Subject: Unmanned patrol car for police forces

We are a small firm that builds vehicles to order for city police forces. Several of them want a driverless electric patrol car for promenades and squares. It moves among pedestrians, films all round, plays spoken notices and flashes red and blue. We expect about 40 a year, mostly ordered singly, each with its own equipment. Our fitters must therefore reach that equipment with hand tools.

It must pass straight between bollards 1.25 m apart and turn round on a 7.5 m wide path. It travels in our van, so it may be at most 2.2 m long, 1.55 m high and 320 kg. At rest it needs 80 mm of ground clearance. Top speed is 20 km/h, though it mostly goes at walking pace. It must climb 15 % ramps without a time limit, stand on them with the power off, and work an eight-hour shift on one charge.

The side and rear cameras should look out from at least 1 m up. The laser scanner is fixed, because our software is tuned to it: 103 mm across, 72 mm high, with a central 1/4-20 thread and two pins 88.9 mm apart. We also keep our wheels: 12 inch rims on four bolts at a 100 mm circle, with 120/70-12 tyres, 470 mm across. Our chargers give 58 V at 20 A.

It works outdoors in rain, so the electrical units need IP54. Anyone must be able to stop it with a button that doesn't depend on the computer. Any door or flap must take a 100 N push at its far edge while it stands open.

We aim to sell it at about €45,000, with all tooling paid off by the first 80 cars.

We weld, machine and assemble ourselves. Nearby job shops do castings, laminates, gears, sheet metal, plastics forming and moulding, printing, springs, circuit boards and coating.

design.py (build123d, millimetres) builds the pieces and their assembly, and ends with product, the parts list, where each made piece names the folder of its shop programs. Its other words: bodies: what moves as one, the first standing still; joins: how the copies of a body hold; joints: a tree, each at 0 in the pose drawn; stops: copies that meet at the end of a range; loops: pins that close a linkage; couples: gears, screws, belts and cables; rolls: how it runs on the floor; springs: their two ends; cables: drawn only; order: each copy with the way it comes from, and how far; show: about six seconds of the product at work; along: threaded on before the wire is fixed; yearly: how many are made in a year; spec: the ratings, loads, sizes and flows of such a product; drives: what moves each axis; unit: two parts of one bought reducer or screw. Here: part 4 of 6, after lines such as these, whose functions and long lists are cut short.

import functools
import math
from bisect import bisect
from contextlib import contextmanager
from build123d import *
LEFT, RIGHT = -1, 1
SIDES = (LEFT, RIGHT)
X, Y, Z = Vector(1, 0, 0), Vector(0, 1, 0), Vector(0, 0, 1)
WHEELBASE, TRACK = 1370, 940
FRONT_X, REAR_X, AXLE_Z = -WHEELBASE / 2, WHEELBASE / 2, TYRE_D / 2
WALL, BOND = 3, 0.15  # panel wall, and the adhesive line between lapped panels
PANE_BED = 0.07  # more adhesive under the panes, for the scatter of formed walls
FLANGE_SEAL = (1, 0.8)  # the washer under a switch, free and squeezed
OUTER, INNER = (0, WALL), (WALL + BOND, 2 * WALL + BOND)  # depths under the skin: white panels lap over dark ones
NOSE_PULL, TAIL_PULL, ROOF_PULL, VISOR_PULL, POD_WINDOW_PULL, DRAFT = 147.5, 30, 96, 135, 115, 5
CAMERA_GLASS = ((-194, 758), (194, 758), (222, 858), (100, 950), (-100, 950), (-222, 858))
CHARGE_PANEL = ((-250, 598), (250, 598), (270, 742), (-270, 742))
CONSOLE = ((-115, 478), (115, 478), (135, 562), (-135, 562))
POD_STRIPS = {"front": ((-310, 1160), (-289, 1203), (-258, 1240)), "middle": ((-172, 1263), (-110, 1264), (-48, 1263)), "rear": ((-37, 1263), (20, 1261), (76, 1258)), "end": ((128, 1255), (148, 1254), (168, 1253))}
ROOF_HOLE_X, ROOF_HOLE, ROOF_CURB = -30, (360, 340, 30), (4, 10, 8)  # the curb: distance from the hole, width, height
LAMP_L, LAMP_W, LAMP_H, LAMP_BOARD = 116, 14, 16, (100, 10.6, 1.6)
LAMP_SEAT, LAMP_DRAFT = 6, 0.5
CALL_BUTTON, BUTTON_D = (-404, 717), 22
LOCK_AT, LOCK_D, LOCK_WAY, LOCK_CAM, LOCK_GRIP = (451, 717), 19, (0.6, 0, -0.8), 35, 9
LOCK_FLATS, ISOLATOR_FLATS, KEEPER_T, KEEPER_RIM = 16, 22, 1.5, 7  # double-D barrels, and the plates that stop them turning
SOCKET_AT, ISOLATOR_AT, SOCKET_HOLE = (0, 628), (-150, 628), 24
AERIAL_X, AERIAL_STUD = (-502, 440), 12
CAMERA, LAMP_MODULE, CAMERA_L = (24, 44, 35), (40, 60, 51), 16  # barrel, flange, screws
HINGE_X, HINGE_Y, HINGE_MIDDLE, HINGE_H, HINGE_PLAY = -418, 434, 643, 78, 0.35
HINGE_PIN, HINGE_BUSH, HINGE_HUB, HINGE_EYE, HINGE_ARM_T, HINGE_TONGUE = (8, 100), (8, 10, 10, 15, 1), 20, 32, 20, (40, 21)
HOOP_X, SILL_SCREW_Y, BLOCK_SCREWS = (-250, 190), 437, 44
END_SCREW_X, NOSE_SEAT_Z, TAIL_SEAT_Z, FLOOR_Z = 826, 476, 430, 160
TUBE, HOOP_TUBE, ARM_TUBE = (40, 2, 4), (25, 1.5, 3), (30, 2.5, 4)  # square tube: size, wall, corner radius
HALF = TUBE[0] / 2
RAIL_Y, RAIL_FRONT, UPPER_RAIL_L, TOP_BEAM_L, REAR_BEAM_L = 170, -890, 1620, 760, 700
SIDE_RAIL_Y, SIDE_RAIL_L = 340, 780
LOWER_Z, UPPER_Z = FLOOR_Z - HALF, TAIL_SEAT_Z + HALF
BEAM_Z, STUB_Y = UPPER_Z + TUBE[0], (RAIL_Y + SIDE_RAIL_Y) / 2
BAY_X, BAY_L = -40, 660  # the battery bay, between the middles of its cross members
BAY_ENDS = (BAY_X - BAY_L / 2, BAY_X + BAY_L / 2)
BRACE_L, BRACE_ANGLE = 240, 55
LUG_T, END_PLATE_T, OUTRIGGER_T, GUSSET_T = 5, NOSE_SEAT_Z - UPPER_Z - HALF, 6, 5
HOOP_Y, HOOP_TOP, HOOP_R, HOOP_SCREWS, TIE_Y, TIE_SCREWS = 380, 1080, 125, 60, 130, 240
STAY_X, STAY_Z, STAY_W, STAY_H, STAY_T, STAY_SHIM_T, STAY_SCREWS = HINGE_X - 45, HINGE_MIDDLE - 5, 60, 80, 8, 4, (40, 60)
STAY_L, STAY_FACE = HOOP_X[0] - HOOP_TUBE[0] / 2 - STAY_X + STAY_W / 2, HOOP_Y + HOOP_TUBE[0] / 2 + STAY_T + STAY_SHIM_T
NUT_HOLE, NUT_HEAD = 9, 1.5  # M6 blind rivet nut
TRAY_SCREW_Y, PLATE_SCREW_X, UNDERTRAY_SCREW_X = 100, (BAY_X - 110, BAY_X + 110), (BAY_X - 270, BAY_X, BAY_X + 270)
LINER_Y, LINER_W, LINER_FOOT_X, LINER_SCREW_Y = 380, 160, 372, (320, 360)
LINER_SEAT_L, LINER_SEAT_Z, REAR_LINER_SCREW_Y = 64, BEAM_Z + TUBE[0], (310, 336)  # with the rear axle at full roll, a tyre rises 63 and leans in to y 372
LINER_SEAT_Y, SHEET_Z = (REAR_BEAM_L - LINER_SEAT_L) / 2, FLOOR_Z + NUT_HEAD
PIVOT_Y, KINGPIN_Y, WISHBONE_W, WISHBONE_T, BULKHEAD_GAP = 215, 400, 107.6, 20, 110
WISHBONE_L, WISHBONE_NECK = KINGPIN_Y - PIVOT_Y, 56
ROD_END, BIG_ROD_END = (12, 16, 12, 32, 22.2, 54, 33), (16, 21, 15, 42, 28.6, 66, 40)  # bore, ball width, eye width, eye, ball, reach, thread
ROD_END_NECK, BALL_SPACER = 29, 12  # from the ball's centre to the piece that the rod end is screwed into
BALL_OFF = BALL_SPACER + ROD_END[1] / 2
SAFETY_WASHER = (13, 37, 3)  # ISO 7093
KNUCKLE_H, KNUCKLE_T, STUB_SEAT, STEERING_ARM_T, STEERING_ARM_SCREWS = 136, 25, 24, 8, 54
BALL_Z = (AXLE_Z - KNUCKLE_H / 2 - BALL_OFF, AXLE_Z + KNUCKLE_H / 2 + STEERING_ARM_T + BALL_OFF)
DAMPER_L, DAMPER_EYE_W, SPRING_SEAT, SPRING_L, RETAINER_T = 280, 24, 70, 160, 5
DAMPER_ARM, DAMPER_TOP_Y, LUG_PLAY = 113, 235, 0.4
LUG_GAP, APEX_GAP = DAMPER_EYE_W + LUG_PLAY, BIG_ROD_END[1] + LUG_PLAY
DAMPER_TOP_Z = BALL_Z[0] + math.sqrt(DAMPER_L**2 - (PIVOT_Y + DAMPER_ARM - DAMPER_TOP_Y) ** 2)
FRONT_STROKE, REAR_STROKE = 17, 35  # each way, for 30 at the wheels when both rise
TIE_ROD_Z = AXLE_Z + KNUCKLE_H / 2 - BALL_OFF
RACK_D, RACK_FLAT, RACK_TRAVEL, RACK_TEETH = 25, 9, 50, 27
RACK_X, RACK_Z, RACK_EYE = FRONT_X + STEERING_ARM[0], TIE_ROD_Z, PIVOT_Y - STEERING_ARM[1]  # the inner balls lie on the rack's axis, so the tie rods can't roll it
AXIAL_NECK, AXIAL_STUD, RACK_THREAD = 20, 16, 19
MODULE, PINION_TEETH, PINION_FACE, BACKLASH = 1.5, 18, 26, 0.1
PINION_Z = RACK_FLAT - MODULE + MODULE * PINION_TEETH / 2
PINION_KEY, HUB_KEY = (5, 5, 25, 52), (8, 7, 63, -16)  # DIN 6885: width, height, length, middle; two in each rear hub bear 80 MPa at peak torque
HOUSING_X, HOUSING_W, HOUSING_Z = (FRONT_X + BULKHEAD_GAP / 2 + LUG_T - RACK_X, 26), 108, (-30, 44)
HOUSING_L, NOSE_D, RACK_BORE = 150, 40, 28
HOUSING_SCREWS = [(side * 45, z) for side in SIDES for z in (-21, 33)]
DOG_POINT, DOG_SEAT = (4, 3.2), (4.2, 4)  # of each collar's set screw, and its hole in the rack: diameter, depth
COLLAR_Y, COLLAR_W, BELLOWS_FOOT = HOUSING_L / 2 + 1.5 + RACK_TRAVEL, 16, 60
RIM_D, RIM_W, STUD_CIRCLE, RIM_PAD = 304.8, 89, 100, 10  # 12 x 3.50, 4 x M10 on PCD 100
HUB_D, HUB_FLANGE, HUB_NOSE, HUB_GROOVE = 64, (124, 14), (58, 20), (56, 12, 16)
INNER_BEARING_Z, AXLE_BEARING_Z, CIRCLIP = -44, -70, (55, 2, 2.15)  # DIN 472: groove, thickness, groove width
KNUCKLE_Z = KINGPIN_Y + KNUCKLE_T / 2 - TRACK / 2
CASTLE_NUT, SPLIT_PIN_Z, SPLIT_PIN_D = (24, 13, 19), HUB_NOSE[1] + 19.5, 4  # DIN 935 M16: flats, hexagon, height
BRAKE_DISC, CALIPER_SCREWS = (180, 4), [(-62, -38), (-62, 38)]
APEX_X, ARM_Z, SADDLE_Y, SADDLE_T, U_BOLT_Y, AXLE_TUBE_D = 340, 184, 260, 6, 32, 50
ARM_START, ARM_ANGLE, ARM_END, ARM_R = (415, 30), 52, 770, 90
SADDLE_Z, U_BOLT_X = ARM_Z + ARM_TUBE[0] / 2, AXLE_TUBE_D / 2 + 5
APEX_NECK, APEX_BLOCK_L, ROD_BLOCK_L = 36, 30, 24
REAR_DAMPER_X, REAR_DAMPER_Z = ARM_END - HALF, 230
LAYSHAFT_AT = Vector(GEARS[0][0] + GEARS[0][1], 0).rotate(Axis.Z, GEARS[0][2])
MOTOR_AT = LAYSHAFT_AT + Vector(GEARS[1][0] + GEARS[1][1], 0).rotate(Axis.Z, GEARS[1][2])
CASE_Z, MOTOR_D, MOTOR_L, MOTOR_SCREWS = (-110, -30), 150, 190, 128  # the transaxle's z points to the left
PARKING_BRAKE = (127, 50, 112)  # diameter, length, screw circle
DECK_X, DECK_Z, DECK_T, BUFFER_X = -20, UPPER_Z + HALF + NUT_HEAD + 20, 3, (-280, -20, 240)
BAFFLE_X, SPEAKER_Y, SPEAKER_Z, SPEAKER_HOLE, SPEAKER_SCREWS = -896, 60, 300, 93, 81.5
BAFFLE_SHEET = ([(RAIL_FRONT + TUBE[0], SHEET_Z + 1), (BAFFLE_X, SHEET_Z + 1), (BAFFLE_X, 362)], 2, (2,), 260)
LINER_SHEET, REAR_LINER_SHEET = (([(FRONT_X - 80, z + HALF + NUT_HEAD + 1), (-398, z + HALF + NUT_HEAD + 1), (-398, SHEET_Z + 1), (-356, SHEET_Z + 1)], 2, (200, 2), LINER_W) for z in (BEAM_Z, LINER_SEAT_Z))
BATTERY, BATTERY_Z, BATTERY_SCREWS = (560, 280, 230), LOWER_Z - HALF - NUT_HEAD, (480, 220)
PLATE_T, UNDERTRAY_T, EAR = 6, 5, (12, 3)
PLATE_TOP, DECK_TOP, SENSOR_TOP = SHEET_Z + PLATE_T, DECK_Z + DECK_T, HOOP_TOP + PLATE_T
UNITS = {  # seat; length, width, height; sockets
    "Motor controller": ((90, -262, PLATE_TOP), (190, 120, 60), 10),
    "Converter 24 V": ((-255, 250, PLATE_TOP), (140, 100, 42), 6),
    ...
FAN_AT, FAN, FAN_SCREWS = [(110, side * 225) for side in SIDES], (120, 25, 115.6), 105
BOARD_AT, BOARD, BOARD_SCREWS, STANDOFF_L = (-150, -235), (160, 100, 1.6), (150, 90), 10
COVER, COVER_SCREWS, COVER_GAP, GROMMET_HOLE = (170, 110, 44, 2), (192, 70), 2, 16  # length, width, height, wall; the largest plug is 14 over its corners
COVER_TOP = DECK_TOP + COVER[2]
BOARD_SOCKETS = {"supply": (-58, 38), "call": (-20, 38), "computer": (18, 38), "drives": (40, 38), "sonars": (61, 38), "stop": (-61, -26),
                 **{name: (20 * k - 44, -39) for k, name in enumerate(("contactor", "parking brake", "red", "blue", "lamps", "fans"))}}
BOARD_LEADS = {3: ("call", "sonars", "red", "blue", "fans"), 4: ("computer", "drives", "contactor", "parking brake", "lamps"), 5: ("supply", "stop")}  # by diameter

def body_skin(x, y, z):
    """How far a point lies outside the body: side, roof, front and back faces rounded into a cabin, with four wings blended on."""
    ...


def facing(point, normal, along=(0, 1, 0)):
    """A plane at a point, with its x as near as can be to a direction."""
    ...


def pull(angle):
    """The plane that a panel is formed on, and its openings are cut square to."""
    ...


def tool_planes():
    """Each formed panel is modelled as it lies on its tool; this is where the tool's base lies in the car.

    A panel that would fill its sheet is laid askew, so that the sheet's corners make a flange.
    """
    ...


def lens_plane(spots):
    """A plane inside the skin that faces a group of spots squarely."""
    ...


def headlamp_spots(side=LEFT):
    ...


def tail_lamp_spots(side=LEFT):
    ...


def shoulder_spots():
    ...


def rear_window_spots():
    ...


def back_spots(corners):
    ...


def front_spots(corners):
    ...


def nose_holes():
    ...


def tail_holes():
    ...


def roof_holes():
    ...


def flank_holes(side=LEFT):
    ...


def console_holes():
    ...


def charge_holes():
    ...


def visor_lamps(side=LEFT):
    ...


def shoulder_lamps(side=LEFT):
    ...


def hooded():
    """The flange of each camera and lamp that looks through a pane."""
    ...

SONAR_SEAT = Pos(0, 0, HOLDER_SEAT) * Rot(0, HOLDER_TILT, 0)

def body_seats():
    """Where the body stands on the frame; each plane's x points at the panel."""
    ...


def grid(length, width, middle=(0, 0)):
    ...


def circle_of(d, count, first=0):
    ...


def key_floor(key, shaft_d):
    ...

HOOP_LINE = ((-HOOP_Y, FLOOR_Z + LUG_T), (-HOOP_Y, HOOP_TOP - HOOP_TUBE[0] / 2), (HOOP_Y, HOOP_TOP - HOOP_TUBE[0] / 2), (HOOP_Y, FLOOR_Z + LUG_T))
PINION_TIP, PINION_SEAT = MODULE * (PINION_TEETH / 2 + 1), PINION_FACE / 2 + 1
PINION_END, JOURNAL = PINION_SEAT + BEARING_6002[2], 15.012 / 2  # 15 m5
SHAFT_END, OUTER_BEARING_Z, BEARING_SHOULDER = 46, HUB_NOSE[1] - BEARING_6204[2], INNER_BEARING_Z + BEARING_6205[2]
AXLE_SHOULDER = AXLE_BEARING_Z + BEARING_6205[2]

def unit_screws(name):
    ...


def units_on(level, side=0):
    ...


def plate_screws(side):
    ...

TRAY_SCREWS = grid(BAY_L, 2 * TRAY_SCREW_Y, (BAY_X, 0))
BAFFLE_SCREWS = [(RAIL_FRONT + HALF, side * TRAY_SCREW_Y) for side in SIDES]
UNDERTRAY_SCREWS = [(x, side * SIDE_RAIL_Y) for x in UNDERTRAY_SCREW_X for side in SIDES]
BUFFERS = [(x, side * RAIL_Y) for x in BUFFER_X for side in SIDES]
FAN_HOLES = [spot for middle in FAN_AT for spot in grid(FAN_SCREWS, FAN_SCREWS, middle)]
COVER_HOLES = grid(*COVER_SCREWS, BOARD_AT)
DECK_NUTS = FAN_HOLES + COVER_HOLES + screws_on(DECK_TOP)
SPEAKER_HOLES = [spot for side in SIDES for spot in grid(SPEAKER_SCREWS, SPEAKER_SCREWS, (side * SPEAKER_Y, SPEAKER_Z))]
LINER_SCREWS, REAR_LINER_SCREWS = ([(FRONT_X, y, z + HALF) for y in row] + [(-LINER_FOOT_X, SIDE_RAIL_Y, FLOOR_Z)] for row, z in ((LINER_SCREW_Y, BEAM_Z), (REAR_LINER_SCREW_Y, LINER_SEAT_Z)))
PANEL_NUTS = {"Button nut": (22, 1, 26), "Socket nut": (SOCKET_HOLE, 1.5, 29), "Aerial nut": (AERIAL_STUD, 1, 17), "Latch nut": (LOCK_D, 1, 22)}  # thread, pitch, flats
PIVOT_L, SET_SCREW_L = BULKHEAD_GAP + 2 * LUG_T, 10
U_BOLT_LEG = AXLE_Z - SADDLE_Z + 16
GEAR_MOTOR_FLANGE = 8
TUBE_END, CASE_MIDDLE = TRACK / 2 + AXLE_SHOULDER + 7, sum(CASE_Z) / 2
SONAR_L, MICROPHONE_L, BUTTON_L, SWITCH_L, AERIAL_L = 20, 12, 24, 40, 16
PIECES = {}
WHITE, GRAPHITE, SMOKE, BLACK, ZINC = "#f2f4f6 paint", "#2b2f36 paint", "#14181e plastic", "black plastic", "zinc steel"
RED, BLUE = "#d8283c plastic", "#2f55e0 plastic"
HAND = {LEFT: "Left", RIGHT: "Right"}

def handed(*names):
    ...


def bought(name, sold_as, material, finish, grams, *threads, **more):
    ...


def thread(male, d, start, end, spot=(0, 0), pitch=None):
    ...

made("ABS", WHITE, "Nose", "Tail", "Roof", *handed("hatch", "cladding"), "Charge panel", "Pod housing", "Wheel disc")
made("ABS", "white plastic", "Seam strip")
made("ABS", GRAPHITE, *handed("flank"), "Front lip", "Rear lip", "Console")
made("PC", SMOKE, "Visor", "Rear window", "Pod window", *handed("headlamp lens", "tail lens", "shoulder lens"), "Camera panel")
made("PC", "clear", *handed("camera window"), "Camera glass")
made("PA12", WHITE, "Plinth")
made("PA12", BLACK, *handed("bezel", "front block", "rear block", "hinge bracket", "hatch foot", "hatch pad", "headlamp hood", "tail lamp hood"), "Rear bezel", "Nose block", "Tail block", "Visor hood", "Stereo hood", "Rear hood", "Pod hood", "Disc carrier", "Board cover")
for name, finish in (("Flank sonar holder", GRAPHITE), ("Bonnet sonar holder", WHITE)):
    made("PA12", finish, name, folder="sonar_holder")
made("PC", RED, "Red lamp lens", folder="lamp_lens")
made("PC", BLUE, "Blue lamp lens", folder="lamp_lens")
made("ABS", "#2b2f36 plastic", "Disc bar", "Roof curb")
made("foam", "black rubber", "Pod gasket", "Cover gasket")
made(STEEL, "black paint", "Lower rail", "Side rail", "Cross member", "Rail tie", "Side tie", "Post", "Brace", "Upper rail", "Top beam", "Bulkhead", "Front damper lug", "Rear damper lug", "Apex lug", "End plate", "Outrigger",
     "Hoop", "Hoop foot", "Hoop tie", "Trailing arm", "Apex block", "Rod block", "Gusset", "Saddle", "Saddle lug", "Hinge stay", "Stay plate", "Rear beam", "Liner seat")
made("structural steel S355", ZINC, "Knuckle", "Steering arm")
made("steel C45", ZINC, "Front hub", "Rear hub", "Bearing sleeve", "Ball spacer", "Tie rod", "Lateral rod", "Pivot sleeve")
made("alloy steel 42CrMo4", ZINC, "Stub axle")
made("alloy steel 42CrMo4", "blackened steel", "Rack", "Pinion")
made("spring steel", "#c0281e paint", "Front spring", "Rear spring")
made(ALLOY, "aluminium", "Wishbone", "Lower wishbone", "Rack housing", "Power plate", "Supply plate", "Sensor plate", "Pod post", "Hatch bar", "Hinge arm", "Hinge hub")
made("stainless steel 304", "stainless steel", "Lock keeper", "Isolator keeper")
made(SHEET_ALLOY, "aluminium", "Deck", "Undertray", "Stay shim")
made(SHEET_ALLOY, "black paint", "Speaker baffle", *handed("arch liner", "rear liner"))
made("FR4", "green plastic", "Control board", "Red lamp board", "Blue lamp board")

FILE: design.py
PIECES.update({name: {"bought": size, **({"finish": "zinc flake steel"} if size.startswith(("ISO4762", "ISO7380", "ISO4026")) else {})} for name, size in {
    "Board screw, nylon patch": "ISO4762 M3x6", "Unit screw, thread lock": "ISO4762 M4x10", "Cover screw, nylon patch": "ISO4762 M4x12",
    "Fan screw, nylon patch": "ISO4762 M4x35", "Body screw, nylon patch": "ISO4762 M6x16", "Pod screw, thread lock": "ISO4762 M6x8",
    "Brake screw, thread lock": "ISO4762 M6x60", "Flange screw, thread lock": "ISO4762 M8x20", "Hoop screw": "ISO4762 M8x25",
    "Stay screw, nylon patch": "ISO4762 M6x25", "Caliper screw, thread lock": "ISO4762 M8x35", "Housing screw": "ISO4762 M8x90",
    "Wheel stud, thread lock": "ISO4762 M10x40", "Damper screw": "ISO4762 M10x50", "Wishbone screw": "ISO4762 M10x70", "Rod screw, thread lock": "ISO4762 M12x35",
    "Kingpin screw, thread lock": "ISO4762 M12x70", "Joint screw, thread lock": "ISO4762 M12x55", "Apex screw": "ISO4762 M16x55", "Pivot screw": "ISO4762 M10x140",
    "Buffer screw, thread lock": "ISO7380 M6x8", "Cam screw, nylon patch": "ISO7380 M6x8", "Sheet screw, thread lock": "ISO7380 M6x20",
    "Plate screw, thread lock": "ISO7380 M6x25", "Battery screw, thread lock": "ISO7380 M8x16", "Tapping screw": "TAPPING 2.9x9.5", "Post stud, nylon patch": "ROD M6x20",
    "Lock nut M6": "ISO7040 M6", "Lock nut M8": "ISO7040 M8", "Lock nut M10": "ISO7040 M10", "Lock nut M12": "ISO7040 M12", "Lock nut M16": "ISO7040 M16",
    "Rod end nut": "ISO4035 M12", "Apex rod end nut": "ISO4035 M16", "Axle washer": "ISO7089 M16", "Insert": "INSERT M6x12", "Clinch nut": "CLINCH M4",
    "Standoff": "STANDOFF M3x10", "Bearing 6002 inner": "BEARING 6002", "Bearing 6002 outer": "BEARING 6002", "Bearing 6204 inner": "BEARING 6204",
    "Bearing 6204 outer": "BEARING 6204", "Bearing 6205 inner": "BEARING 6205", "Bearing 6205 outer": "BEARING 6205", "Lidar seal": "ORING 95x2.5", "Pod shim": "ISO7089 M6",
}.items()})
bought("Rivet nut", "blind rivet nut M6, flat head, sheet 0.5-3, steel", ZINC, ZINC, 4.3, thread(False, 6, -7.5, -14))
bought("Hinge screw", "shoulder screw 8 x 100, M6, ISO 7379, stainless", "stainless steel", "stainless steel", 47, thread(True, 6, -HINGE_PIN[1], -HINGE_PIN[1] - 11))
bought("Hinge bush", "flanged plain bush 8 x 10 x 10, flange 15, plastic", "filled PA6", "dark grey plastic", 0.6)
bought("Set screw, thread lock", "set screw with dog point M6 x 10, DIN 915, 45H, zinc plated", "steel", ZINC, 1.2, thread(True, 6, 0, DOG_POINT[1] - SET_SCREW_L))
bought("Wheel nut", "serrated flange nut M10, class 8, zinc plated, DIN 6923", "steel", ZINC, 13, thread(False, 10, 0, 10))
bought("U-bolt", "U-bolt M10 for a 50 tube, zinc plated", "steel", ZINC, 120, *(thread(True, 10, -U_BOLT_LEG, -25, spot) for spot in grid(2 * U_BOLT_X, 0)))
bought("Lidar screw, nylon patch", "button head screw 1/4-20 UNC x 1/2, stainless", "stainless steel", "stainless steel", 4, thread(True, 6.35, 0, -12.7, pitch=1.27))
bought("Pivot bush", "flanged plain bush 14 x 16 x 12, flange 22, plastic", "filled PA6", "dark grey plastic", 1.2)
bought("Rack bush", "flanged plain bush 25 x 28 x 21.5, flange 35, steel-backed, acetal lined", "steel", ZINC, 22)
bought("Circlip", "bore circlip DIN 472 52 x 2, groove 55 x 2.15", "spring steel", "blackened spring steel", 8.8, flexible=True)
bought("Pinion key", "parallel key DIN6885 A 5 x 5 x 25, steel C45", "steel C45", "steel", 4.7)
bought("Hub key", "parallel key DIN6885 A 8 x 7 x 63, steel C45", "steel C45", "steel", 27)
bought("Stop collar", "set collar DIN 705 A 25", "steel", ZINC, 94, {**thread(False, 6, 0, 0), "from": [RACK_D / 2, 0, COLLAR_W / 2], "to": [NOSE_D / 2, 0, COLLAR_W / 2]})
bought("Deck buffer", "rubber buffer mount 25 x 20 M6, stud 18 mm and tapped hole", "rubber", "black rubber", 28, thread(True, 6, 0, -18), thread(False, 6, 20, 14))
for lead in BOARD_LEADS:
    bought(f"Grommet {lead}", f"split sealing grommet for a {GROMMET_HOLE} hole and a {lead} mm lead, IP54", "rubber EPDM", "black rubber", 1.4)
bought("Loom grommet", "open grommet for a 50 hole in a 6 plate", "rubber EPDM", "black rubber", 10)
bought("Bellows", "rack bellows 40, 30 to 140 long, with a stainless ear clamp on each cuff", "rubber CR", "black rubber", 33)
bought("Ball circlip", "bore circlip DIN 472 26 x 1.2, groove 27.2 x 1.3", "spring steel", "blackened spring steel", 1.6, flexible=True)
bought("Safety washer", "large washer ISO 7093 12, 300 HV, zinc plated", "steel", ZINC, 22)
bought("Castle nut", "castle nut DIN 935 M16, class 8, zinc plated", "steel", ZINC, 36, thread(False, 16, 0, CASTLE_NUT[1]))
bought("Split pin", "opened split pin ISO1234 4 x 32, in an M16 castle nut, zinc-plated steel", "mild steel", ZINC, 3.4, set=True)
SPHERICAL_BEARING = "spherical plain bearing ISO 12240-1 series K, 12 x 26 x 16, stainless, PTFE lined, sealed"
bought("Spherical bearing", SPHERICAL_BEARING, "stainless steel", "stainless steel", 17)
bought("Spherical bearing ball", SPHERICAL_BEARING, "bearing steel", "chrome", 26)
AXIAL_JOINT = "axial ball joint for a tie rod, M12 at both ends, 22 ball, greased and sealed"
bought("Axial joint", AXIAL_JOINT, "steel", ZINC, 100, thread(True, ROD_END[0], -AXIAL_NECK, -AXIAL_NECK - AXIAL_STUD))
bought("Axial joint pin", AXIAL_JOINT, "steel", ZINC, 83, thread(True, ROD_END[0], ROD_END[5], ROD_END[5] - ROD_END[6]))
for name, sizes, grams in (("Rod end", ROD_END, (59, 26)), ("Apex rod end", BIG_ROD_END, (132, 53))):
    sold_as = f"male rod end ISO 12240-4 series K, size {sizes[0]}, heat-treated 42CrMo4, PTFE lined"
    bought(name, sold_as, ZINC, ZINC, grams[0], {**thread(True, sizes[0], 0, 0), "from": [sizes[5], 0, 0], "to": [sizes[5] - sizes[6], 0, 0]})
    bought(f"{name} ball", sold_as, "bearing steel", "chrome", grams[1])
for end, stroke in (("Front", FRONT_STROKE), ("Rear", REAR_STROKE)):
    sold_as = f"coil-over damper {DAMPER_L}, stroke {2 * stroke}, spherical eyes 10, with bump stop"
    bought(f"{end} damper tube", sold_as, "steel", "black paint", 620)
    bought(f"{end} damper rod", sold_as, "steel", "chrome", 300)
    bought(f"{end} damper retainer", sold_as, "aluminium", "aluminium", 28)
    bought(f"{end} damper ball", sold_as, "bearing steel", "chrome", 19)
bought("Tyre", "tubeless tyre 120/70-12, 58 J", "rubber", "black rubber", 3900)
bought("Rim", "alloy rim 12 x 3.50, 4 x 100, with angled tubeless tyre stem", "aluminium A356", "dark grey paint", 2900)
bought("Disc pad", "self-adhesive EPDM sponge block 15 x 30 x 28", "foam", "black rubber", 1)
bought("Brake disc", "brake disc 180 x 4, 4 x 100", "stainless steel 420", "stainless steel", 660)
bought("Brake caliper", "floating hydraulic brake caliper, 32 piston, with pads", "aluminium A356", "dark grey paint", 750, *(thread(False, 8, KNUCKLE_Z, KNUCKLE_Z + 14, spot) for spot in CALIPER_SCREWS))
STEERING_MOTOR = "brushless worm gear motor 24 V 250 W 2000 rpm, 16:1, hollow shaft 14, with CAN servo driver, absolute encoder and shaft seals, IP65"
bought("Steering motor", STEERING_MOTOR, "aluminium A380", "dark grey paint", 3600)
bought("Steering motor output", STEERING_MOTOR, "steel", "steel", 165)
TRANSAXLE = "transaxle gearbox 12:1, two helical stages, differential, lip seals and breather"
bought("Transaxle case", TRANSAXLE, "steel", "grey paint", 11000, *(thread(False, 8, CASE_Z[1], CASE_Z[1] - 10, spot) for spot in grid(MOTOR_SCREWS, MOTOR_SCREWS, tuple(MOTOR_AT))))
for name, grams in (("Differential", 3300), ("Layshaft", 1750), ("Input pinion", 310)):
    bought(name, TRANSAXLE, "steel", "steel", grams)
for name, grams in zip(handed("half shaft"), (3000, 2250)):
    bought(name, TRANSAXLE, "steel", "steel", grams, thread(True, 16, SHAFT_END, HUB_NOSE[1] - 1))
MOTOR = "permanent magnet traction motor 48 V 2.5 kW, 11.5 N m, 45 N m peak, up to 3000 rpm, with Hall sensors, IP65"
bought("Motor stator", MOTOR, "steel", "aluminium", 13000, *(thread(False, 6, MOTOR_L, MOTOR_L - 14, spot) for spot in circle_of(PARKING_BRAKE[2], 3)))
bought("Motor rotor", MOTOR, "steel", "steel", 4700)
SPRING_BRAKE = "spring-applied brake 24 V 30 W, 20 N m, enclosed, with flange and shaft seals and hand release, IP66"

bought("Parking brake", SPRING_BRAKE, "steel", ZINC, 3300, *(thread(False, 4, PARKING_BRAKE[1], PARKING_BRAKE[1] - 10, spot) for spot in grid(56, 0)))
bought("Parking brake rotor", SPRING_BRAKE, "aluminium", "dark grey plastic", 250)
bought("Motor encoder", "magnetic encoder 5 V, 1024 lines, for an 8 shaft, potted, with flange seal, IP67", "aluminium", BLACK, 70)
bought("Battery", "LiFePO4 battery 48 V 80 Ah 4100 Wh with protection board, thermistors, CAN and keyed touch-proof plugs, IP65", "steel", "#27415f paint", 46000, *(thread(False, 8, 0, 16, spot) for spot in grid(*BATTERY_SCREWS)))
for name, sold_as, finish, grams in (
    ("Motor controller", "motor controller 48 V, 120 A from the battery, 200 A a phase, with CAN, IP65", "aluminium", 2100),
    ("Contactor", "contactor 48 V 200 A, coil 24 V 8 W, with precharge resistor, IP66", BLACK, 450),
    ("Main fuse", "fuse 150 A 80 V in a sealed holder", BLACK, 180),
    ("Branch fuse", "fuse 30 A 80 V in a sealed holder", BLACK, 70),
    ("Converter 24 V", "DC-DC converter 48 V to 24 V 40 A, outputs fused, IP67", "aluminium", 1100),
    ("Converter 12 V", "DC-DC converter 48 V to 12 V 20 A, fused, IP67", "aluminium", 560),
    ("Brake actuator", "electro-hydraulic brake actuator 24 V 120 W with CAN, stop input and stop lamp output, IP67", "aluminium", 4400),
    ("Brake reservoir", "remote brake fluid reservoir 0.15 l with diaphragm cap", BLACK, 200),
    ("Computer", "fanless industrial computer 12 V 60 W, IP65", "dark grey paint", 3600),
    ("Recorder", "video recorder 12 V 15 W, 12 channels, IP54", "black paint", 1400),
    ("Network switch", "gigabit Ethernet hub 12 V 5 W, IP67", "#27415f paint", 450),
    ("Router", "5G router and satellite receiver 12 V 8 W, IP54", "black paint", 280),
    ("Amplifier", "audio amplifier 12 V 2 x 15 W with microphone inputs, IP54", "black paint", 380),
    ("Fuse box", "sealed blade fuse box 12 V, 11 ways, fuses 2 to 10 A", BLACK, 320),
    ("Inertial unit", "inertial measurement unit 12 V 1 W, IP67", "#d06a1c paint", 80),
    ("Pod hub", "camera and lidar interface 12 V 6 W, IP54", "black paint", 330),
):
    bought(name, sold_as, "PA6" if finish == BLACK else "aluminium", finish, grams)
bought("Fan", "axial fan 120 x 120 x 25, 24 V 4 W, 135 m3/h, IP55, with finger guard", "PBT", BLACK, 172)
bought("Speaker", "weatherproof loudspeaker 4 inch, plastic cone, 4 ohm 15 W, IP65", ZINC, BLACK, 272)
bought("Camera", "wide-angle camera 12 V 1.5 W, 2 megapixels, IP67", "aluminium", "#0c0e12 plastic", 28)
bought("Headlamp module", "white LED lamp module 24 V 5 W, 500 lm, with reflector, IP67", "aluminium", "aluminium", 65)
bought("Tail lamp module", "red LED stop and tail lamp module 24 V 2 W, IP67", "PC", RED, 40)
bought("Lidar", "lidar 12 V 8 W, 16 lines, 360 degrees, 103 x 72, IP67", "aluminium", "#1d2a33 plastic", 830, thread(False, 6.35, 0, 10, pitch=1.27))
bought("Sonar", "ultrasonic sensor 24 V 0.3 W with CAN, IP67", "PBT", "dark grey plastic", 9)
bought("Microphone", "panel microphone 12, IP65", "aluminium", BLACK, 4)
bought("Card reader", "identity card reader with display, USB 5 V 1 W, IP65", "PC", BLACK, 35)
bought("Call button", "panel push button 22 mm, 1 NO, IP65", "aluminium", "white plastic", 26, thread(True, BUTTON_D, 0, -14, pitch=1))
bought("Stop button", "emergency stop button 22 mm, 40 mm head, twist release, 2 NC, one-piece, IP65", "PA6", "#c0281e plastic", 45, thread(True, 22, 0, -14, pitch=1))
bought("Charge socket", "charge socket 58 V 20 A with pilot contact and cap, IP67", "PA6", BLACK, 40, thread(True, SOCKET_HOLE, 0, -14, pitch=1.5))
bought("Isolator", "battery isolator switch 48 V 150 A with a key that comes out in both positions, IP66", "PA6", BLACK, 70, thread(True, SOCKET_HOLE, 0, -14, pitch=1.5))
bought("Button seal", "sealing washer for a 22 mm button, EPDM", "rubber EPDM", "black rubber", 0.3)
bought("Socket seal", f"sealing washer M{SOCKET_HOLE}, EPDM", "rubber EPDM", "black rubber", 0.4)
bought("Aerial", "puck aerial for satellites and 5G, stud M12, IP67", "ASA", "white plastic", 45, thread(True, AERIAL_STUD, 0, -AERIAL_L, pitch=1))
for name, (d, pitch, flats) in PANEL_NUTS.items():
    bought(name, f"panel nut M{d} x {pitch}", ZINC, ZINC, 4, thread(False, d, 0, 3, pitch=pitch))
bought("Latch barrel", "quarter-turn cam lock 19 x 9, keyed alike", "zinc", "chrome", 12, thread(True, LOCK_D, 0, 0.2 - LOCK_GRIP, pitch=1))
bought("Latch plug", "quarter-turn cam lock 19 x 9, keyed alike", "zinc", "chrome", 11, thread(False, 6, -LOCK_GRIP - 1.9, 7 - LOCK_GRIP))
bought("Vent filter", "water-repellent filter foam 4 mm, with a self-adhesive rim", "foam", "black rubber", 4)
bought("Latch cam", "straight lock cam 35, square 8", ZINC, ZINC, 9)
for hand in HAND.values():
    bought(f"{hand} hatch seal", "self-adhesive EPDM sponge tape 12 x 4", "foam", "black rubber", 15)
    for name, colour in zip(POD_STRIPS, (BLUE, RED, BLUE, RED)):
        bought(f"{hand} {name} strip", "self-adhesive LED strip 12 V 1 W, IP67", "PVC", colour, 5)

# ================================================================ assembly
PLACES, BODIES, JOINS, ORDER = {}, {"frame": []}, [], [[]]
JOINTS, LOOPS, STOPS, SPRINGS = [], [], [], []
FLIP = Rot(180, 0, 0)


def at(point, up=Z, along=None):
    """A place with its z along up, and its x as near as can be to along."""
    return facing(point, up, along or (Y if abs(Vector(up).normalized().X) > 0.7 else X)).location


def lift(place, distance):
    return place * Pos(0, 0, distance)


def spots_on(place, spots, z=0):
    return [place * Pos(*tuple(spot)[:2], z) for spot in spots]


def xyz(vector):
    return [round(value, 4) + 0.0 for value in vector]


def axis_of(place):
    return Plane(place).z_dir


def copies(name, *places, body="frame", **joins):
    """New copies of a piece. A join names the copy that all of them are joined to, a tuple of such, or a list with one for each."""
    names = [f"{name}-{len(PLACES.get(name, ())) + k + 1}" for k in range(len(places))]
    PLACES.setdefault(name, []).extend(place * tool_planes().get(name, Plane.XY).location for place in places)
    BODIES.setdefault(body, []).extend(names)
    for kind, others in joins.items():
        for copy, other in zip(names, others if isinstance(others, list) else [others] * len(names)):
            JOINS.extend([copy, one, kind] for one in (other if isinstance(other, tuple) else (other,)))
    return names


def put(names, way, travel):
    """A way is a direction, or a list of moves from the place outward."""
    ORDER[-1].append({"put": list(names), **({"path": [xyz(move) for move in way]} if isinstance(way, list) else {"from": xyz(way), "travel": travel})})
    return names


def fit(name, *places, way=None, travel=40, **more):
    """Copies that go in one by one, along their own z unless a way is given."""
    names = copies(name, *places, **more)
    for copy, place in zip(names, places):
        put([copy], way or axis_of(place), travel)
    return names


def one(name, place=Location(), **more):
    return fit(name, place, **more)[0]


@contextmanager
def group(name, way, travel=None):
    """What is built on the bench first, and then goes in as one."""
    ORDER.append([])
    yield
    done = ORDER.pop()
    ORDER[-1].append({"group": name, "steps": done})
    put([f"@{name}"], way, travel)


def bolt(screw, nut_name, place, grip, body="frame"):
    """A screw through what lies that deep under a place, and its nut."""
    fit(screw, place, travel=grip + 25, body=body)
    fit(nut_name, lift(place, -grip) * FLIP, travel=28, body=body)


def joint(name, kind, on, point, axis, **more):
    JOINTS.append({"name": name, "type": kind, "on": on, "moves": name, "at": xyz(point), "axis": xyz(axis), **more})
    return name


def loop(first, second, point, axis):
    LOOPS.append({"between": [first, second], "type": "ball", "at": xyz(point), "axis": xyz(axis)})


def bearing(size, place, way, travel, shaft, housing):
    """shaft and housing: each a body, and the copies that the ring is pressed to."""
    rings = [copies(f"Bearing {size} {ring}", place, body=body, press=tuple(seat))[0] for ring, (body, *seat) in (("inner", shaft), ("outer", housing))]
    return put(rings, way, travel)


def screw_in_rod_end(point, bolt_axis, stud, body, ball_body, name="Rod end", neck=ROD_END_NECK):
    """A rod end with its jam nut; stud is the way from its ball to the piece that takes it."""
    fit(f"{name} nut", at(Vector(point) + stud * neck, -stud), body=body)
    put(copies(name, at(point, bolt_axis, stud), body=body) + copies(f"{name} ball", at(point, bolt_axis, stud), body=ball_body), -stud, 50)


def coil_over(name, end, stroke, foot, head, bolt_axis, carrier):
    """A damper with its spring, from a moving body up to the frame."""
    way = (head - foot).normalized()
    place, rod, tube = at(foot, way, bolt_axis), f"{name} damper top", f"{name} suspension"
    with group(f"{name} coil-over", *((X, 200) if end == "Rear" else (-way, DAMPER_L + 40))):
        parts = copies(f"{end} damper tube", place, body=tube) + copies(f"{end} damper rod", place, body=rod)
        put(parts + copies(f"{end} damper ball", at(foot, bolt_axis), body=carrier) + copies(f"{end} damper ball", at(head, bolt_axis)), Z, 10)
        spring = one(f"{end} spring", lift(place, SPRING_SEAT), travel=DAMPER_L, body=tube)
        one(f"{end} damper retainer", lift(place, SPRING_SEAT + SPRING_L), way=-Plane(place).x_dir, travel=70, body=rod)
    joint(rod, "ball", "frame", head, way)
    joint(tube, "slide", rod, foot, way, range=[-stroke, stroke])  # rebound and bump, from ride height
    loop(tube, carrier, foot, bolt_axis)
    STOPS.extend({"joint": tube, "at": limit, "between": parts} for limit in (-stroke, stroke))
    SPRINGS.append({"copy": spring, "from": [tube, xyz(foot + way * SPRING_SEAT)], "to": [rod, xyz(foot + way * (SPRING_SEAT + SPRING_L))]})
    through_lugs(head, bolt_axis)


def through_lugs(point, axis, body="frame"):
    bolt("Damper screw", "Lock nut M10", at(point + axis * (LUG_GAP / 2 + LUG_T), axis), LUG_GAP + 2 * LUG_T, body)


def lug_pair(name, place, gap=LUG_GAP, **more):
    return fit(name, lift(place, gap / 2), lift(place, -gap / 2 - LUG_T), travel=80, **more)


def rivet_nuts(spots, z, tubes, up=Z):
    fit("Rivet nut", *(at((x, y, z), up) for x, y in spots), crimp=tubes)  # the bulge that setting raises inside the tube is left off


def sheet_screws(spots, z, up=Z, kind="Sheet"):
    fit(f"{kind} screw, thread lock", *(at((x, y, z), up) for x, y in spots), travel=28)


def build_frame():
    """MIG welded in a jig, then powder coated."""
    sideways = lambda x, y, z: at((x, y, z), Z, Y)
    cross = one("Cross member", sideways(BAY_ENDS[1], 0, LOWER_Z))
    rails = fit("Lower rail", *(Pos((RAIL_FRONT + BAY_ENDS[1] - HALF) / 2, side * RAIL_Y, LOWER_Z) for side in SIDES), weld=cross, travel=60)
    ties = fit("Rail tie", sideways(RAIL_FRONT + HALF, 0, LOWER_Z), sideways(BAY_ENDS[0], 0, LOWER_Z) * FLIP, way=Z, weld=tuple(rails), travel=60)
    stubs = fit("Side tie", *(sideways(BAY_ENDS[0], side * STUB_Y, LOWER_Z) for side in SIDES), weld=rails, travel=60)
    sills = fit("Side rail", *(Pos(0, side * SIDE_RAIL_Y, LOWER_Z) for side in SIDES), weld=[(stub, cross) for stub in stubs], travel=60)
    lug_pair("Apex lug", at((APEX_X, 0, ARM_Z), -Y), APEX_GAP, way=X, weld=cross)
    bulkheads = lug_pair("Bulkhead", at((FRONT_X, 0, 0), X), BULKHEAD_GAP, way=Z, weld=tuple(rails))
    upright, slope = lambda x, side: at((x, side * RAIL_Y, (LOWER_Z + UPPER_Z) / 2), Y, Z), X.rotate(Axis.Y, -BRACE_ANGLE)
    uppers = []
    for side, rail, sill in zip(SIDES, rails, sills):
        fit("Outrigger", *(at((x, side * HOOP_Y, FLOOR_Z - OUTRIGGER_T), Z, X * side) for x in HOOP_X), weld=sill)
        posts = fit("Post", *(upright(x, side) for x in BAY_ENDS), way=Z, weld=[rail, cross])
        middle = Vector(BAY_ENDS[1] + HALF + slope.X * BRACE_L / 2, side * RAIL_Y, UPPER_Z - HALF - slope.Z * BRACE_L / 2)
        brace = one("Brace", at(middle, slope.cross(Y), slope), way=X, weld=posts[1])
        uppers.append(one("Upper rail", Pos(0, side * RAIL_Y, UPPER_Z), weld=(*posts, brace, *bulkheads)))
    beams = [one(name, sideways(x, 0, BEAM_Z), weld=tuple(uppers)) for name, x in (("Top beam", FRONT_X), ("Rear beam", REAR_X))]
    seats = fit("Liner seat", *(at((REAR_X, side * LINER_SEAT_Y, LINER_SEAT_Z), Z, Y * side) for side in SIDES), weld=beams[1])
    fit("End plate", at((-END_SCREW_X, 0, NOSE_SEAT_Z - END_PLATE_T), Z, -X), at((END_SCREW_X, 0, TAIL_SEAT_Z), -Z, X), weld=tuple(uppers))
    hanger = one("Post", upright(REAR_DAMPER_X, LEFT), way=-Z, weld=uppers[0])
    one("Rod block", at((ARM_END, -RAIL_Y, ARM_Z), X), weld=hanger)
    for side, upper in zip(SIDES, uppers):
        lug_pair("Front damper lug", at((FRONT_X, side * DAMPER_TOP_Y, DAMPER_TOP_Z), X * side, Y * side), way=-Z, weld=(upper, beams[0]))
        lug_pair("Rear damper lug", at((REAR_DAMPER_X, side * SADDLE_Y, REAR_DAMPER_Z + DAMPER_L), -Y), way=Z, weld=beams[1])
    rivet_nuts(BAFFLE_SCREWS, FLOOR_Z, ties[0])
    rivet_nuts(UNDERTRAY_SCREWS + TRAY_SCREWS, LOWER_Z - HALF, sills * len(UNDERTRAY_SCREW_X) + [ties[1], ties[1], cross, cross], -Z)
    rivet_nuts(BUFFERS, UPPER_Z + HALF, uppers * len(BUFFER_X))
    for side, stub, sill, seat in zip(SIDES, stubs, sills, seats):
        rivet_nuts(plate_screws(side) + grid(2 * LINER_FOOT_X, 0, (0, side * SIDE_RAIL_Y)), FLOOR_Z, [stub, cross] + [sill] * 4)
        rivet_nuts([(FRONT_X, side * y) for y in LINER_SCREW_Y], BEAM_Z + HALF, beams[0])
        rivet_nuts([(REAR_X, side * y) for y in REAR_LINER_SCREW_Y], LINER_SEAT_Z + HALF, seat)


def build_steering_gear():
    middle = Vector(RACK_X, 0, RACK_Z)
    shaft, lock = at(middle + Z * PINION_Z, X), math.degrees(2 * RACK_TRAVEL / (MODULE * PINION_TEETH))
    joint("steering", "hinge", "frame", shaft.position, X, range=[-lock, lock])
    joint("rack", "slide", "frame", middle, Y)
    with group("steering gear", [X * 40, Z * -70, Y * 700]):
        housing = one("Rack housing", Pos(middle))
        fit("Rack bush", *(at(middle + Y * side * HOUSING_L / 2, Y * side) for side in SIDES), press=housing)
        front = bearing(6002, lift(shaft, -PINION_END), X, 70, ["steering"], ["frame", housing])
        rack = one("Rack", Pos(middle), way=Y, travel=300, body="rack")
        pinion = one("Pinion", shaft, travel=70, body="steering", press=front[0])
        bearing(6002, lift(shaft, PINION_SEAT), X, 70, ["steering", pinion], ["frame", housing])
        one("Pinion key", shaft * at((key_floor(PINION_KEY, 14), 0, PINION_KEY[3]), X, Z), body="steering")
        for side in SIDES:
            seat = at(middle + Y * side * COLLAR_Y, Y * side, Z)
            collar = one("Stop collar", seat, travel=90, body="rack")
            one("Set screw, thread lock", seat * at((RACK_D / 2 + SET_SCREW_L - DOG_POINT[1], 0, COLLAR_W / 2), X), body="rack")
            bellows = one("Bellows", lift(seat, BELLOWS_FOOT - COLLAR_Y), travel=160, press=housing)
            SPRINGS.append({"copy": bellows, "from": ["frame", xyz(middle + Y * side * BELLOWS_FOOT)], "to": ["rack", xyz(lift(seat, COLLAR_W).position)]})
        put(copies("Steering motor", shaft) + copies("Steering motor output", shaft, body="steering"), X, 70)
    for y, z in HOUSING_SCREWS:
        bolt("Housing screw", "Lock nut M8", at(middle + (HOUSING_X[1] + GEAR_MOTOR_FLANGE, y, z), X), HOUSING_X[1] - HOUSING_X[0] + GEAR_MOTOR_FLANGE + LUG_T)


def wheel_place(end, side):
    return at((FRONT_X if end == "front" else REAR_X, side * TRACK / 2, AXLE_Z), Y * side)


def hub_with_disc(name, wheel, body):
    """The wheel studs hold the brake disc too."""
    hub, back = one(name, wheel, body=body), -HUB_FLANGE[1] - BRAKE_DISC[1]
    one("Brake disc", lift(wheel, back), way=-axis_of(wheel), travel=60, body=body)
    fit("Wheel stud, thread lock", *(place * FLIP for place in spots_on(wheel, circle_of(STUD_CIRCLE, 4, 45), back)), travel=60, body=body)
    return hub


def close_hub(wheel, body, axle_nut, carrier, screw, grip):
    one("Axle washer", lift(wheel, HUB_NOSE[1]), body=body)
    one(axle_nut, lift(wheel, HUB_NOSE[1] + 3), body=body)
    one("Brake caliper", wheel, way=-X, travel=60, body=carrier)
    fit(screw, *(place * FLIP for place in spots_on(wheel, CALIPER_SCREWS, KNUCKLE_Z - grip)), body=carrier)


def build_front_corner(side):
    hand, out, wheel = HAND[side].lower(), Y * side, wheel_place("front", side)
    lower, upper, knuckle, tie, hub = (f"{hand} {name}" for name in ("lower wishbone", "upper wishbone", "knuckle", "tie rod", "front wheel"))
    balls = [Vector(FRONT_X, side * KINGPIN_Y, z) for z in BALL_Z]
    eye = balls[0] - out * (WISHBONE_L - DAMPER_ARM)
    for body, ball, way in ((upper, balls[1], out), (lower, balls[0], [Z * -50, out * 250])):
        pivot = ball - out * WISHBONE_L
        if body == lower:  # the coil-over comes up through the upper wishbone first
            coil_over(f"{hand} front", "Front", FRONT_STROKE, eye, Vector(FRONT_X, side * DAMPER_TOP_Y, DAMPER_TOP_Z), -X, lower)
        joint(body, "hinge", "frame", pivot, X * side)
        with group(body, way, 150):
            arm = one("Lower wishbone" if body == lower else "Wishbone", at(pivot, Z, X * side), body=body)
            fit("Pivot bush", *(at(pivot + X * end * WISHBONE_W / 2, X * end) for end in SIDES), body=body, press=arm)
            one("Pivot sleeve", at(pivot - X * BULKHEAD_GAP / 2, X), travel=PIVOT_L)
            if body == lower:
                put(copies("Spherical bearing", at(ball), body=body, press=arm) + copies("Spherical bearing ball", at(ball), body=knuckle), -Z, 40)
                one("Ball circlip", at(ball - Z * ROD_END[2] / 2, -Z), body=body)
            else:
                screw_in_rod_end(ball, Z, -out, body, knuckle)
        bolt("Pivot screw", "Lock nut M10", at(pivot - X * PIVOT_L / 2, -X), PIVOT_L)  # 45 N m: each end of the sleeve holds 3.4 kN, and braking asks 2
    bolt("Wishbone screw", "Lock nut M10", at(eye - X * WISHBONE_NECK / 2, -X), WISHBONE_NECK, lower)
    one("Ball spacer", at(balls[0] + Z * BALL_OFF, -Z), way=Z, body=knuckle)
    top = at((FRONT_X, side * KINGPIN_Y, AXLE_Z + KNUCKLE_H / 2))
    with group(knuckle, out, 120):
        one("Knuckle", at((FRONT_X, side * KINGPIN_Y, AXLE_Z), -Y), body=knuckle)
        stub = one("Stub axle", wheel, travel=70, body=knuckle)
        one("Axle washer", lift(wheel, KNUCKLE_Z - KNUCKLE_T) * FLIP, body=knuckle)
        one("Lock nut M16", lift(wheel, KNUCKLE_Z - KNUCKLE_T - 3) * FLIP, body=knuckle)
        one("Steering arm", top if side == LEFT else lift(top, STEERING_ARM_T) * FLIP, way=Z, body=knuckle)
        fit("Flange screw, thread lock", *spots_on(top, grid(STEERING_ARM_SCREWS, 0), STEERING_ARM_T), body=knuckle)
    one("Ball spacer", at(balls[1] - Z * BALL_OFF, Z), way=out, body=knuckle)
    one("Joint screw, thread lock", at(balls[1] + Z * ROD_END[1] / 2), travel=60, body=knuckle)
    under = at(balls[0] - Z * BALL_OFF, -Z)
    one("Ball spacer", under * FLIP, way=-Z, travel=20, body=knuckle)
    one("Safety washer", under, travel=20, body=knuckle)  # wider than the bearing's seat
    one("Kingpin screw, thread lock", lift(under, SAFETY_WASHER[2]), travel=75, body=knuckle)
    with group(f"{hand} front hub", out, 110):
        shell = hub_with_disc("Front hub", wheel, hub)
        inner = bearing(6205, lift(wheel, INNER_BEARING_Z), -out, 40, [knuckle], [hub, shell])
        one("Circlip", lift(wheel, INNER_BEARING_Z) * FLIP, body=hub)
        one("Bearing sleeve", lift(wheel, BEARING_SHOULDER), travel=70, body=knuckle)
        outer = bearing(6204, lift(wheel, OUTER_BEARING_Z), out, 40, [knuckle], [hub, shell])
    close_hub(wheel, knuckle, "Lock nut M16", knuckle, "Caliper screw, thread lock", KNUCKLE_T)
    inboard = Vector(RACK_X, side * RACK_EYE, TIE_ROD_Z)
    outboard = inboard + out * WISHBONE_L
    with group(tie, [out * 20, X * 80, out * 300]):
        one("Tie rod", at(inboard + out * ROD_END_NECK, out), body=tie)
        one("Rod end nut", at(inboard + out * ROD_END_NECK, -out), body=tie)
        put(copies("Axial joint pin", at(inboard, out), body=tie) + copies("Axial joint", at(inboard, out), body="rack"), -out, 50)
        screw_in_rod_end(outboard, Z, -out, tie, knuckle)
    one("Ball spacer", at(outboard + Z * BALL_OFF, -Z), way=X, body=knuckle)
    bolt("Joint screw, thread lock", "Lock nut M12", at(outboard + Z * (BALL_OFF + STEERING_ARM_T)), STEERING_ARM_T + BALL_SPACER + ROD_END[1], knuckle)
    joint(knuckle, "ball", lower, balls[0], Z)
    joint(tie, "ball", "rack", inboard, out)
    joint(hub, "hinge", knuckle, wheel.position, -Y)
    loop(upper, knuckle, balls[1], Z)
    loop(tie, knuckle, outboard, Z)


def build_rear_axle():
    axle, apex, centre = "rear axle", Vector(APEX_X, 0, ARM_Z), at((REAR_X, 0, AXLE_Z), -Y)
    motor, gears = centre * Pos(MOTOR_AT + Z * CASE_Z[1]), [centre * Pos(spot + Z * CASE_MIDDLE) for spot in (Vector(), LAYSHAFT_AT, MOTOR_AT)]
    joint(axle, "ball", "frame", apex, Y)
    for name, place in zip(("differential", "layshaft", "motor"), gears):
        joint(name, "hinge", axle, place.position, -Y)
    with group(axle, -Z, 400):
        gusset = one("Gusset", Pos(apex - Z * (ARM_TUBE[0] / 2 + GUSSET_T)), body=axle)
        block = one("Apex block", at(apex + X * APEX_NECK, X), way=Z, body=axle, weld=gusset)
        arms = fit("Trailing arm", *(at((0, 0, ARM_Z), Y * side) for side in SIDES), way=Z, body=axle, weld=gusset)
        one("Gusset", Pos(apex + Z * ARM_TUBE[0] / 2), body=axle, weld=(block, *arms))
        one("Rod block", at((ARM_END, SADDLE_Y, ARM_Z), X), body=axle, weld=arms[1])
        for side, arm in zip(SIDES, arms):
            saddle = one("Saddle", Pos(REAR_X, side * SADDLE_Y, SADDLE_Z), body=axle, weld=arm)
            lug_pair("Saddle lug", at((REAR_DAMPER_X, side * SADDLE_Y, REAR_DAMPER_Z), -Y), way=Z, body=axle, weld=saddle)
        screw_in_rod_end(apex, Y, X, axle, "frame", "Apex rod end", APEX_NECK)
        case = copies("Transaxle case", centre, body=axle)
        shafts = [copies(f"{HAND[side]} half shaft", wheel_place("rear", side), body=f"{HAND[side].lower()} rear wheel")[0] for side in SIDES]
        wheels = [copies(name, place, body=body)[0] for name, body, place in zip(("Differential", "Layshaft", "Input pinion"), ("differential", "layshaft", "motor"), gears)]
        put(case + shafts + wheels, Z, 120)
        for y in (side * SADDLE_Y + end * U_BOLT_Y for side in SIDES for end in SIDES):
            one("U-bolt", Pos(REAR_X, y, AXLE_Z), travel=90, body=axle)
            fit("Lock nut M10", *(at((x, y, SADDLE_Z), -Z) for x, y in grid(2 * U_BOLT_X, 0, (REAR_X, y))), body=axle)
        put(copies("Motor stator", motor, body=axle) + copies("Motor rotor", motor, body="motor"), -Y, 50)
        fit("Flange screw, thread lock", *spots_on(motor, grid(MOTOR_SCREWS, MOTOR_SCREWS), 10), body=axle)
        brake = lift(motor, MOTOR_L)
        put(copies("Parking brake", brake, body=axle) + copies("Parking brake rotor", brake, body="motor"), -Y, 75)
        fit("Brake screw, thread lock", *spots_on(brake, circle_of(PARKING_BRAKE[2], 3), PARKING_BRAKE[1]), travel=70, body=axle)
        one("Motor encoder", lift(brake, PARKING_BRAKE[1]), body=axle)
        fit("Unit screw, thread lock", *spots_on(brake, grid(56, 0), PARKING_BRAKE[1] + 3), body=axle)
        for side, shaft in zip(SIDES, shafts):
            wheel = wheel_place("rear", side)
            hub = joint(f"{HAND[side].lower()} rear wheel", "hinge", axle, wheel.position, -Y)
            bearing(6205, lift(wheel, AXLE_BEARING_Z), Y * side, 130, [hub, shaft], [axle, *case])
            one("Circlip", lift(wheel, AXLE_SHOULDER), travel=120, body=axle)
            fit("Hub key", *(wheel * at((end * key_floor(HUB_KEY, 25), 0, HUB_KEY[3]), X * end, Z) for end in SIDES), body=hub)
            with group(f"{HAND[side].lower()} rear hub", Y * side, 120):
                hub_with_disc("Rear hub", wheel, hub)
            close_hub(wheel, hub, "Castle nut", axle, "Flange screw, thread lock", 8)
            one("Split pin", wheel * at((0, 8, SPLIT_PIN_Z), Y, X), body=hub)
    # Screws through the balls of rod ends are tightened to 40 N m, which the balls' narrow faces bear
    bolt("Apex screw", "Lock nut M16", at(apex - Y * (APEX_GAP / 2 + LUG_T), -Y), APEX_GAP + 2 * LUG_T)
    for side in SIDES:
        foot = Vector(REAR_DAMPER_X, side * SADDLE_Y, REAR_DAMPER_Z)
        coil_over(f"{HAND[side].lower()} rear", "Rear", REAR_STROKE, foot, foot + Z * DAMPER_L, Y * side, axle)
        through_lugs(foot, Y * side, axle)
    ends = [Vector(ARM_END + ROD_BLOCK_L + ROD_END[1] / 2, y, ARM_Z) for y in (-RAIL_Y, SADDLE_Y)]
    rod = joint("lateral rod", "ball", "frame", ends[0], Y)
    loop(rod, axle, ends[1], X)
    with group(rod, X, 60):
        one("Lateral rod", at(ends[0] + Y * ROD_END_NECK, Y), body=rod)
        screw_in_rod_end(ends[0], X, Y, rod, "frame")
        screw_in_rod_end(ends[1], X, -Y, rod, axle)
    for point, body in zip(ends, ("frame", axle)):
        one("Rod screw, thread lock", at(point + X * ROD_END[1] / 2, X), body=body)


def fit_units(level, side=0):
    for name in units_on(level, side):
        one(name, Pos(UNITS[name][0]))
        fit("Unit screw, thread lock", *(Pos(x, y, level + EAR[1]) for x, y in unit_screws(name)))


def build_electrics():
    for side, name in zip(SIDES, ("Power plate", "Supply plate")):
        with group(name.lower(), [Z * 20, Y * side * 300]):
            one(name, Pos(0, 0, SHEET_Z))
            fit_units(PLATE_TOP, side)
        sheet_screws(plate_screws(side), PLATE_TOP, kind="Plate")
    with group("baffle", Z, 60):
        baffle = one("Speaker baffle")
        fit("Clinch nut", *(at((BAFFLE_X + 1, y, z), X) for y, z in SPEAKER_HOLES), press=baffle)
    sheet_screws(BAFFLE_SCREWS, SHEET_Z + BAFFLE_SHEET[1])
    fit("Speaker", *(at((BAFFLE_X - 1, side * SPEAKER_Y, SPEAKER_Z), -X) for side in SIDES), travel=60)
    fit("Unit screw, thread lock", *(at((BAFFLE_X - 3, y, z), -X) for y, z in SPEAKER_HOLES))
    fit("Deck buffer", *(Pos(x, y, UPPER_Z + HALF + NUT_HEAD) for x, y in BUFFERS))
    with group("deck", Z, 60):
        deck = one("Deck")
        fit("Clinch nut", *(at((x, y, DECK_Z), -Z) for x, y in DECK_NUTS), press=deck)  # the sheet flows into their undercut
        fit("Standoff", *(Pos(x, y, DECK_Z) for x, y in grid(*BOARD_SCREWS, BOARD_AT)), way=-Z, press=deck)
        one("Control board", Pos(*BOARD_AT, DECK_Z + STANDOFF_L))
        fit("Board screw, nylon patch", *(Pos(x, y, DECK_Z + STANDOFF_L + BOARD[2]) for x, y in grid(*BOARD_SCREWS, BOARD_AT)))
        one("Cover gasket", Pos(*BOARD_AT, DECK_TOP), glue=deck)
        fit("Fan", *(Pos(x, y, DECK_TOP) for x, y in FAN_AT))
        fit("Fan screw, nylon patch", *(Pos(x, y, DECK_TOP + FAN[1]) for x, y in FAN_HOLES))
        fit_units(DECK_TOP)
    fit("Buffer screw, thread lock", *(Pos(x, y, DECK_TOP) for x, y in BUFFERS))
    # The leads are passed through the lifted cover and plugged in; it slides down them, and the split grommets go in last
    cover = one("Board cover", Pos(*BOARD_AT, DECK_TOP))
    for lead, names in BOARD_LEADS.items():
        fit(f"Grommet {lead}", *spots_on(Pos(*BOARD_AT), map(BOARD_SOCKETS.get, names), COVER_TOP), snap=cover)
    fit("Cover screw, nylon patch", *(Pos(x, y, DECK_TOP + COVER_GAP + 3) for x, y in COVER_HOLES))


def stay_place(side):
    """The inboard face of the plate that a hinge is screwed to, with y up."""
    return at((STAY_X, side * (HOOP_Y + HOOP_TUBE[0] / 2), HINGE_MIDDLE), Y * side, X * -side)


def build_hoops_and_liners():
    feet = [Pos(x, side * HOOP_Y, FLOOR_Z) for x in HOOP_X for side in SIDES]
    with group("hoops", Z, 600):
        first = one("Hoop", at((HOOP_X[0], 0, 0), Z, Y))
        ties = fit("Hoop tie", *(Pos(ROOF_HOLE_X, side * TIE_Y, HOOP_LINE[1][1]) for side in SIDES), way=X, weld=first)
        second = one("Hoop", at((HOOP_X[1], 0, 0), Z, Y), way=X, weld=tuple(ties))
        fit("Hoop foot", *feet, way=-Z, weld=[first, first, second, second])
        for side in SIDES:
            stay = one("Hinge stay", Pos(HOOP_X[0] - (HOOP_TUBE[0] + STAY_L) / 2, side * HOOP_Y, STAY_Z), way=-X, weld=first)
            one("Stay plate", stay_place(side), way=Y * side, weld=stay)
    for place in (place for foot in feet for place in spots_on(foot, grid(HOOP_SCREWS, 0), LUG_T)):
        bolt("Hoop screw", "Lock nut M8", place, LUG_T + OUTRIGGER_T)
    for side in SIDES:
        for name, turned_round, screws in ((f"{HAND[side]} arch liner", Location(), LINER_SCREWS), (f"{HAND[-side]} rear liner", Rot(0, 0, 180), REAR_LINER_SCREWS)):
            one(name, turned_round * Pos(0, side * LINER_Y))
            fit("Sheet screw, thread lock", *(turned_round * Pos(x, side * y, z + NUT_HEAD + LINER_SHEET[1]) for x, y, z in screws), travel=24)


def fit_module(name, place, sizes=CAMERA):
    one(name, place, way=-axis_of(place), travel=22)
    fit("Tapping screw", *(spot * FLIP for spot in spots_on(place, grid(sizes[2], 0), -2)), travel=14)


def panel_faces(hole, depth, brim=4):
    """The places outside and inside a hole, in a panel whose face lies that deep under the skin; their x points down the skin."""
    point, normal, d = hole
    place = at(point, normal, -Z if normal.Z < 0.9 else X)
    rim = lambda radius: [body_skin(*(place * Pos(spot)).position) for spot in circle_of(2 * radius, 12)]
    falls = rim(d / 2) + rim(d / 2 + min(brim, 7))
    return lift(place, -depth - min(falls + rim(d / 2 + brim))), lift(place, -depth - WALL - max(falls)) * FLIP


def fit_through(name, hole, depth, nut_name=None, brim=4, seal=None, keeper=None, **more):
    """A fitting that goes through a panel from outside. A keeper (its name, the panel) is bonded inside, and holds the fitting by its flats."""
    place, inside = panel_faces(hole, depth, brim)
    if keeper:
        one(keeper[0], inside, glue=keeper[1])
        inside = lift(inside, KEEPER_T)
    if seal:
        one(seal, place)
        place = lift(place, FLANGE_SEAL[1])
    copy = one(name, place, travel=50, **more)
    if nut_name:
        one(nut_name, inside, travel=45)
    return copy


def sonar_place(hole, depth):
    return panel_faces(hole, depth, 2)[0] * SONAR_SEAT


def fit_sonar(holder, hole, depth, panel):
    one("Sonar", sonar_place(hole, depth), glue=one(holder, panel_faces(hole, depth, 2)[0], glue=panel))


def fit_lamps(lamps, pane):
    for colour, (slot, plane) in zip(("Blue", "Red"), lamps):
        with group(f"{colour.lower()} lamp {len(PLACES.get(f'{colour} lamp lens', ())) + 1}", -slot.z_dir, 30):
            lens_copy = one(f"{colour} lamp lens", plane.location, glue=pane)
            one(f"{colour} lamp board", lift(plane.location, -LAMP_SEAT - LAMP_BOARD[2]), way=-plane.z_dir, glue=lens_copy)


def other_side(plane, side):
    """The place of a plane of the left side, on either side."""
    flip = lambda v: Vector(v.X, -side * v.Y, v.Z)
    return at(flip(plane.origin), flip(plane.z_dir), flip(plane.x_dir))

def build_body():
    """The panels are bonded into one shell on a jig, fitted out, and lowered over the chassis."""
    inward = lambda spots, side=LEFT: -axis_of(other_side(lens_plane(spots), side))
    bedded = lambda pane: Pos(tool_planes()[pane].z_dir * -PANE_BED)
    with group("body", Z, 1100):
        roof = one("Roof")
        visor = one("Visor", way=-pull(VISOR_PULL).z_dir, travel=300, glue=roof)
        flanks = [one(f"{HAND[side]} flank", way=Y * -side - Z, travel=150, glue=roof) for side in SIDES]
        nose = one("Nose", way=pull(NOSE_PULL).z_dir, travel=300, glue=(visor, *flanks))
        tail = one("Tail", way=X, travel=200, glue=tuple(flanks))
        one("Seam strip", bedded("Seam strip"), way=-X, travel=150, glue=(roof, tail))
        one("Front lip", way=X - Z, glue=nose)
        one("Rear lip", way=-X - Z, glue=tail)
        window = one("Rear window", bedded("Rear window"), way=inward(rear_window_spots()), glue=roof)
        flap = one("Charge panel", bedded("Charge panel"), way=inward(back_spots(CHARGE_PANEL)), glue=tail)
        one("Console", bedded("Console"), way=inward(back_spots(CONSOLE)), glue=tail)
        glass = one("Camera glass", bedded("Camera glass"), way=inward(front_spots(CAMERA_GLASS)), glue=visor)
        one("Camera panel", way=pull(VISOR_PULL).z_dir, glue=glass)
        for name, pane, bed in (("visor", glass, bedded("Camera glass")), ("stereo", glass, bedded("Camera glass")), ("rear", window, bedded("Rear window"))):
            one(f"{name.title()} hood", bed, way=-hooded()[name][0].z_dir, glue=pane)
            for plane in hooded()[name]:
                fit_module("Camera", bed * plane.location)
        for side, flank in zip(SIDES, flanks):
            hand = HAND[side]
            one(f"{hand} cladding", way=Y * side, glue=flank)
            one(f"{hand} hatch seal", way=Y * side, glue=flank)
            fit_lamps(visor_lamps(side), visor)
            fit_lamps(shoulder_lamps(side), one(f"{hand} shoulder lens", bedded(f"{hand} shoulder lens"), way=inward(shoulder_spots(), side), glue=roof))
            for lamp, name, spots, panel in (("headlamp", "headlamp", headlamp_spots(), nose), ("tail lamp", "tail", tail_lamp_spots(), tail)):
                bed = bedded(f"{hand} {name} lens")
                pane, place = one(f"{hand} {name} lens", bed, way=inward(spots, side), glue=panel), bed * other_side(hooded()[lamp][0], side)
                one(f"{hand} {lamp} hood", bed, way=-axis_of(place), glue=pane)
                fit_module(f"{lamp.capitalize()} module", place, LAMP_MODULE)
            *sonars, button = flank_holes(side)
            for hole in sonars:
                fit_sonar("Flank sonar holder", hole, INNER[0], flank)
            fit_through("Call button", button, INNER[0], "Button nut")
            with group(f"{hand.lower()} hinge bracket", Y * -side, 60):
                bracket = one(f"{hand} hinge bracket", glue=flank)
                fit("Insert", *(at((x, side * STAY_FACE, z), Y * -side) for x, z in grid(*STAY_SCREWS, (STAY_X, HINGE_MIDDLE))), press=bracket)
        for ahead, astern in zip(nose_holes(), tail_holes()):
            fit_sonar("Bonnet sonar holder", ahead, 0, nose)
            fit_through("Sonar", astern, 0, glue=tail)
        for hole in roof_holes():
            fit_through("Aerial", hole, 0, "Aerial nut", brim=17)
        for name, kind, hole in zip(("Stop button", "Charge socket", "Isolator"), ("Button", "Socket", "Socket"), console_holes() + charge_holes()):
            fit_through(name, hole, INNER[0] + PANE_BED, f"{kind} nut", KEEPER_RIM, f"{kind} seal", ("Isolator keeper", flap) if name == "Isolator" else None)
        blocks = [f"{hand} {end} block" for hand in HAND.values() for end in ("front", "rear")] + ["Nose block", "Tail block"]
        for name, seat, panel in zip(blocks, body_seats(), (flanks[0], flanks[0], flanks[1], flanks[1], nose, tail)):
            with group(name.lower(), -seat.x_dir, 40):
                block = one(name)
                fit("Insert", *(spot * FLIP for spot in block_screws(seat)), press=block)  # all inserts are knurled and melted in
            JOINS.append([block, panel, "glue"])
    fit("Body screw, nylon patch", *(lift(spot, -OUTRIGGER_T) * FLIP for seat in body_seats() for spot in block_screws(seat)))
    for side in SIDES:
        one("Stay shim", lift(stay_place(side), STAY_T), way=[Z * 85, Y * side * -200, X * 450, Y * side * 500])
        fit("Stay screw, nylon patch", *(spot * FLIP for spot in spots_on(stay_place(side), grid(*STAY_SCREWS))), way=[Y * side * -200, X * 450, Y * side * 500])


def build_battery():
    underside = BATTERY_Z - UNDERTRAY_T
    with group("battery", -Z, 400):
        one("Undertray", Pos(BAY_X, 0, underside))
        one("Battery", Pos(BAY_X, 0, BATTERY_Z), travel=60)
        fit("Battery screw, thread lock", *(at((x, y, underside), -Z) for x, y in grid(*BATTERY_SCREWS, (BAY_X, 0))))
    sheet_screws(UNDERTRAY_SCREWS + TRAY_SCREWS, underside, -Z, "Plate")


def block_screws(seat):
    return spots_on(seat.location, [(0, side * BLOCK_SCREWS / 2) for side in SIDES])
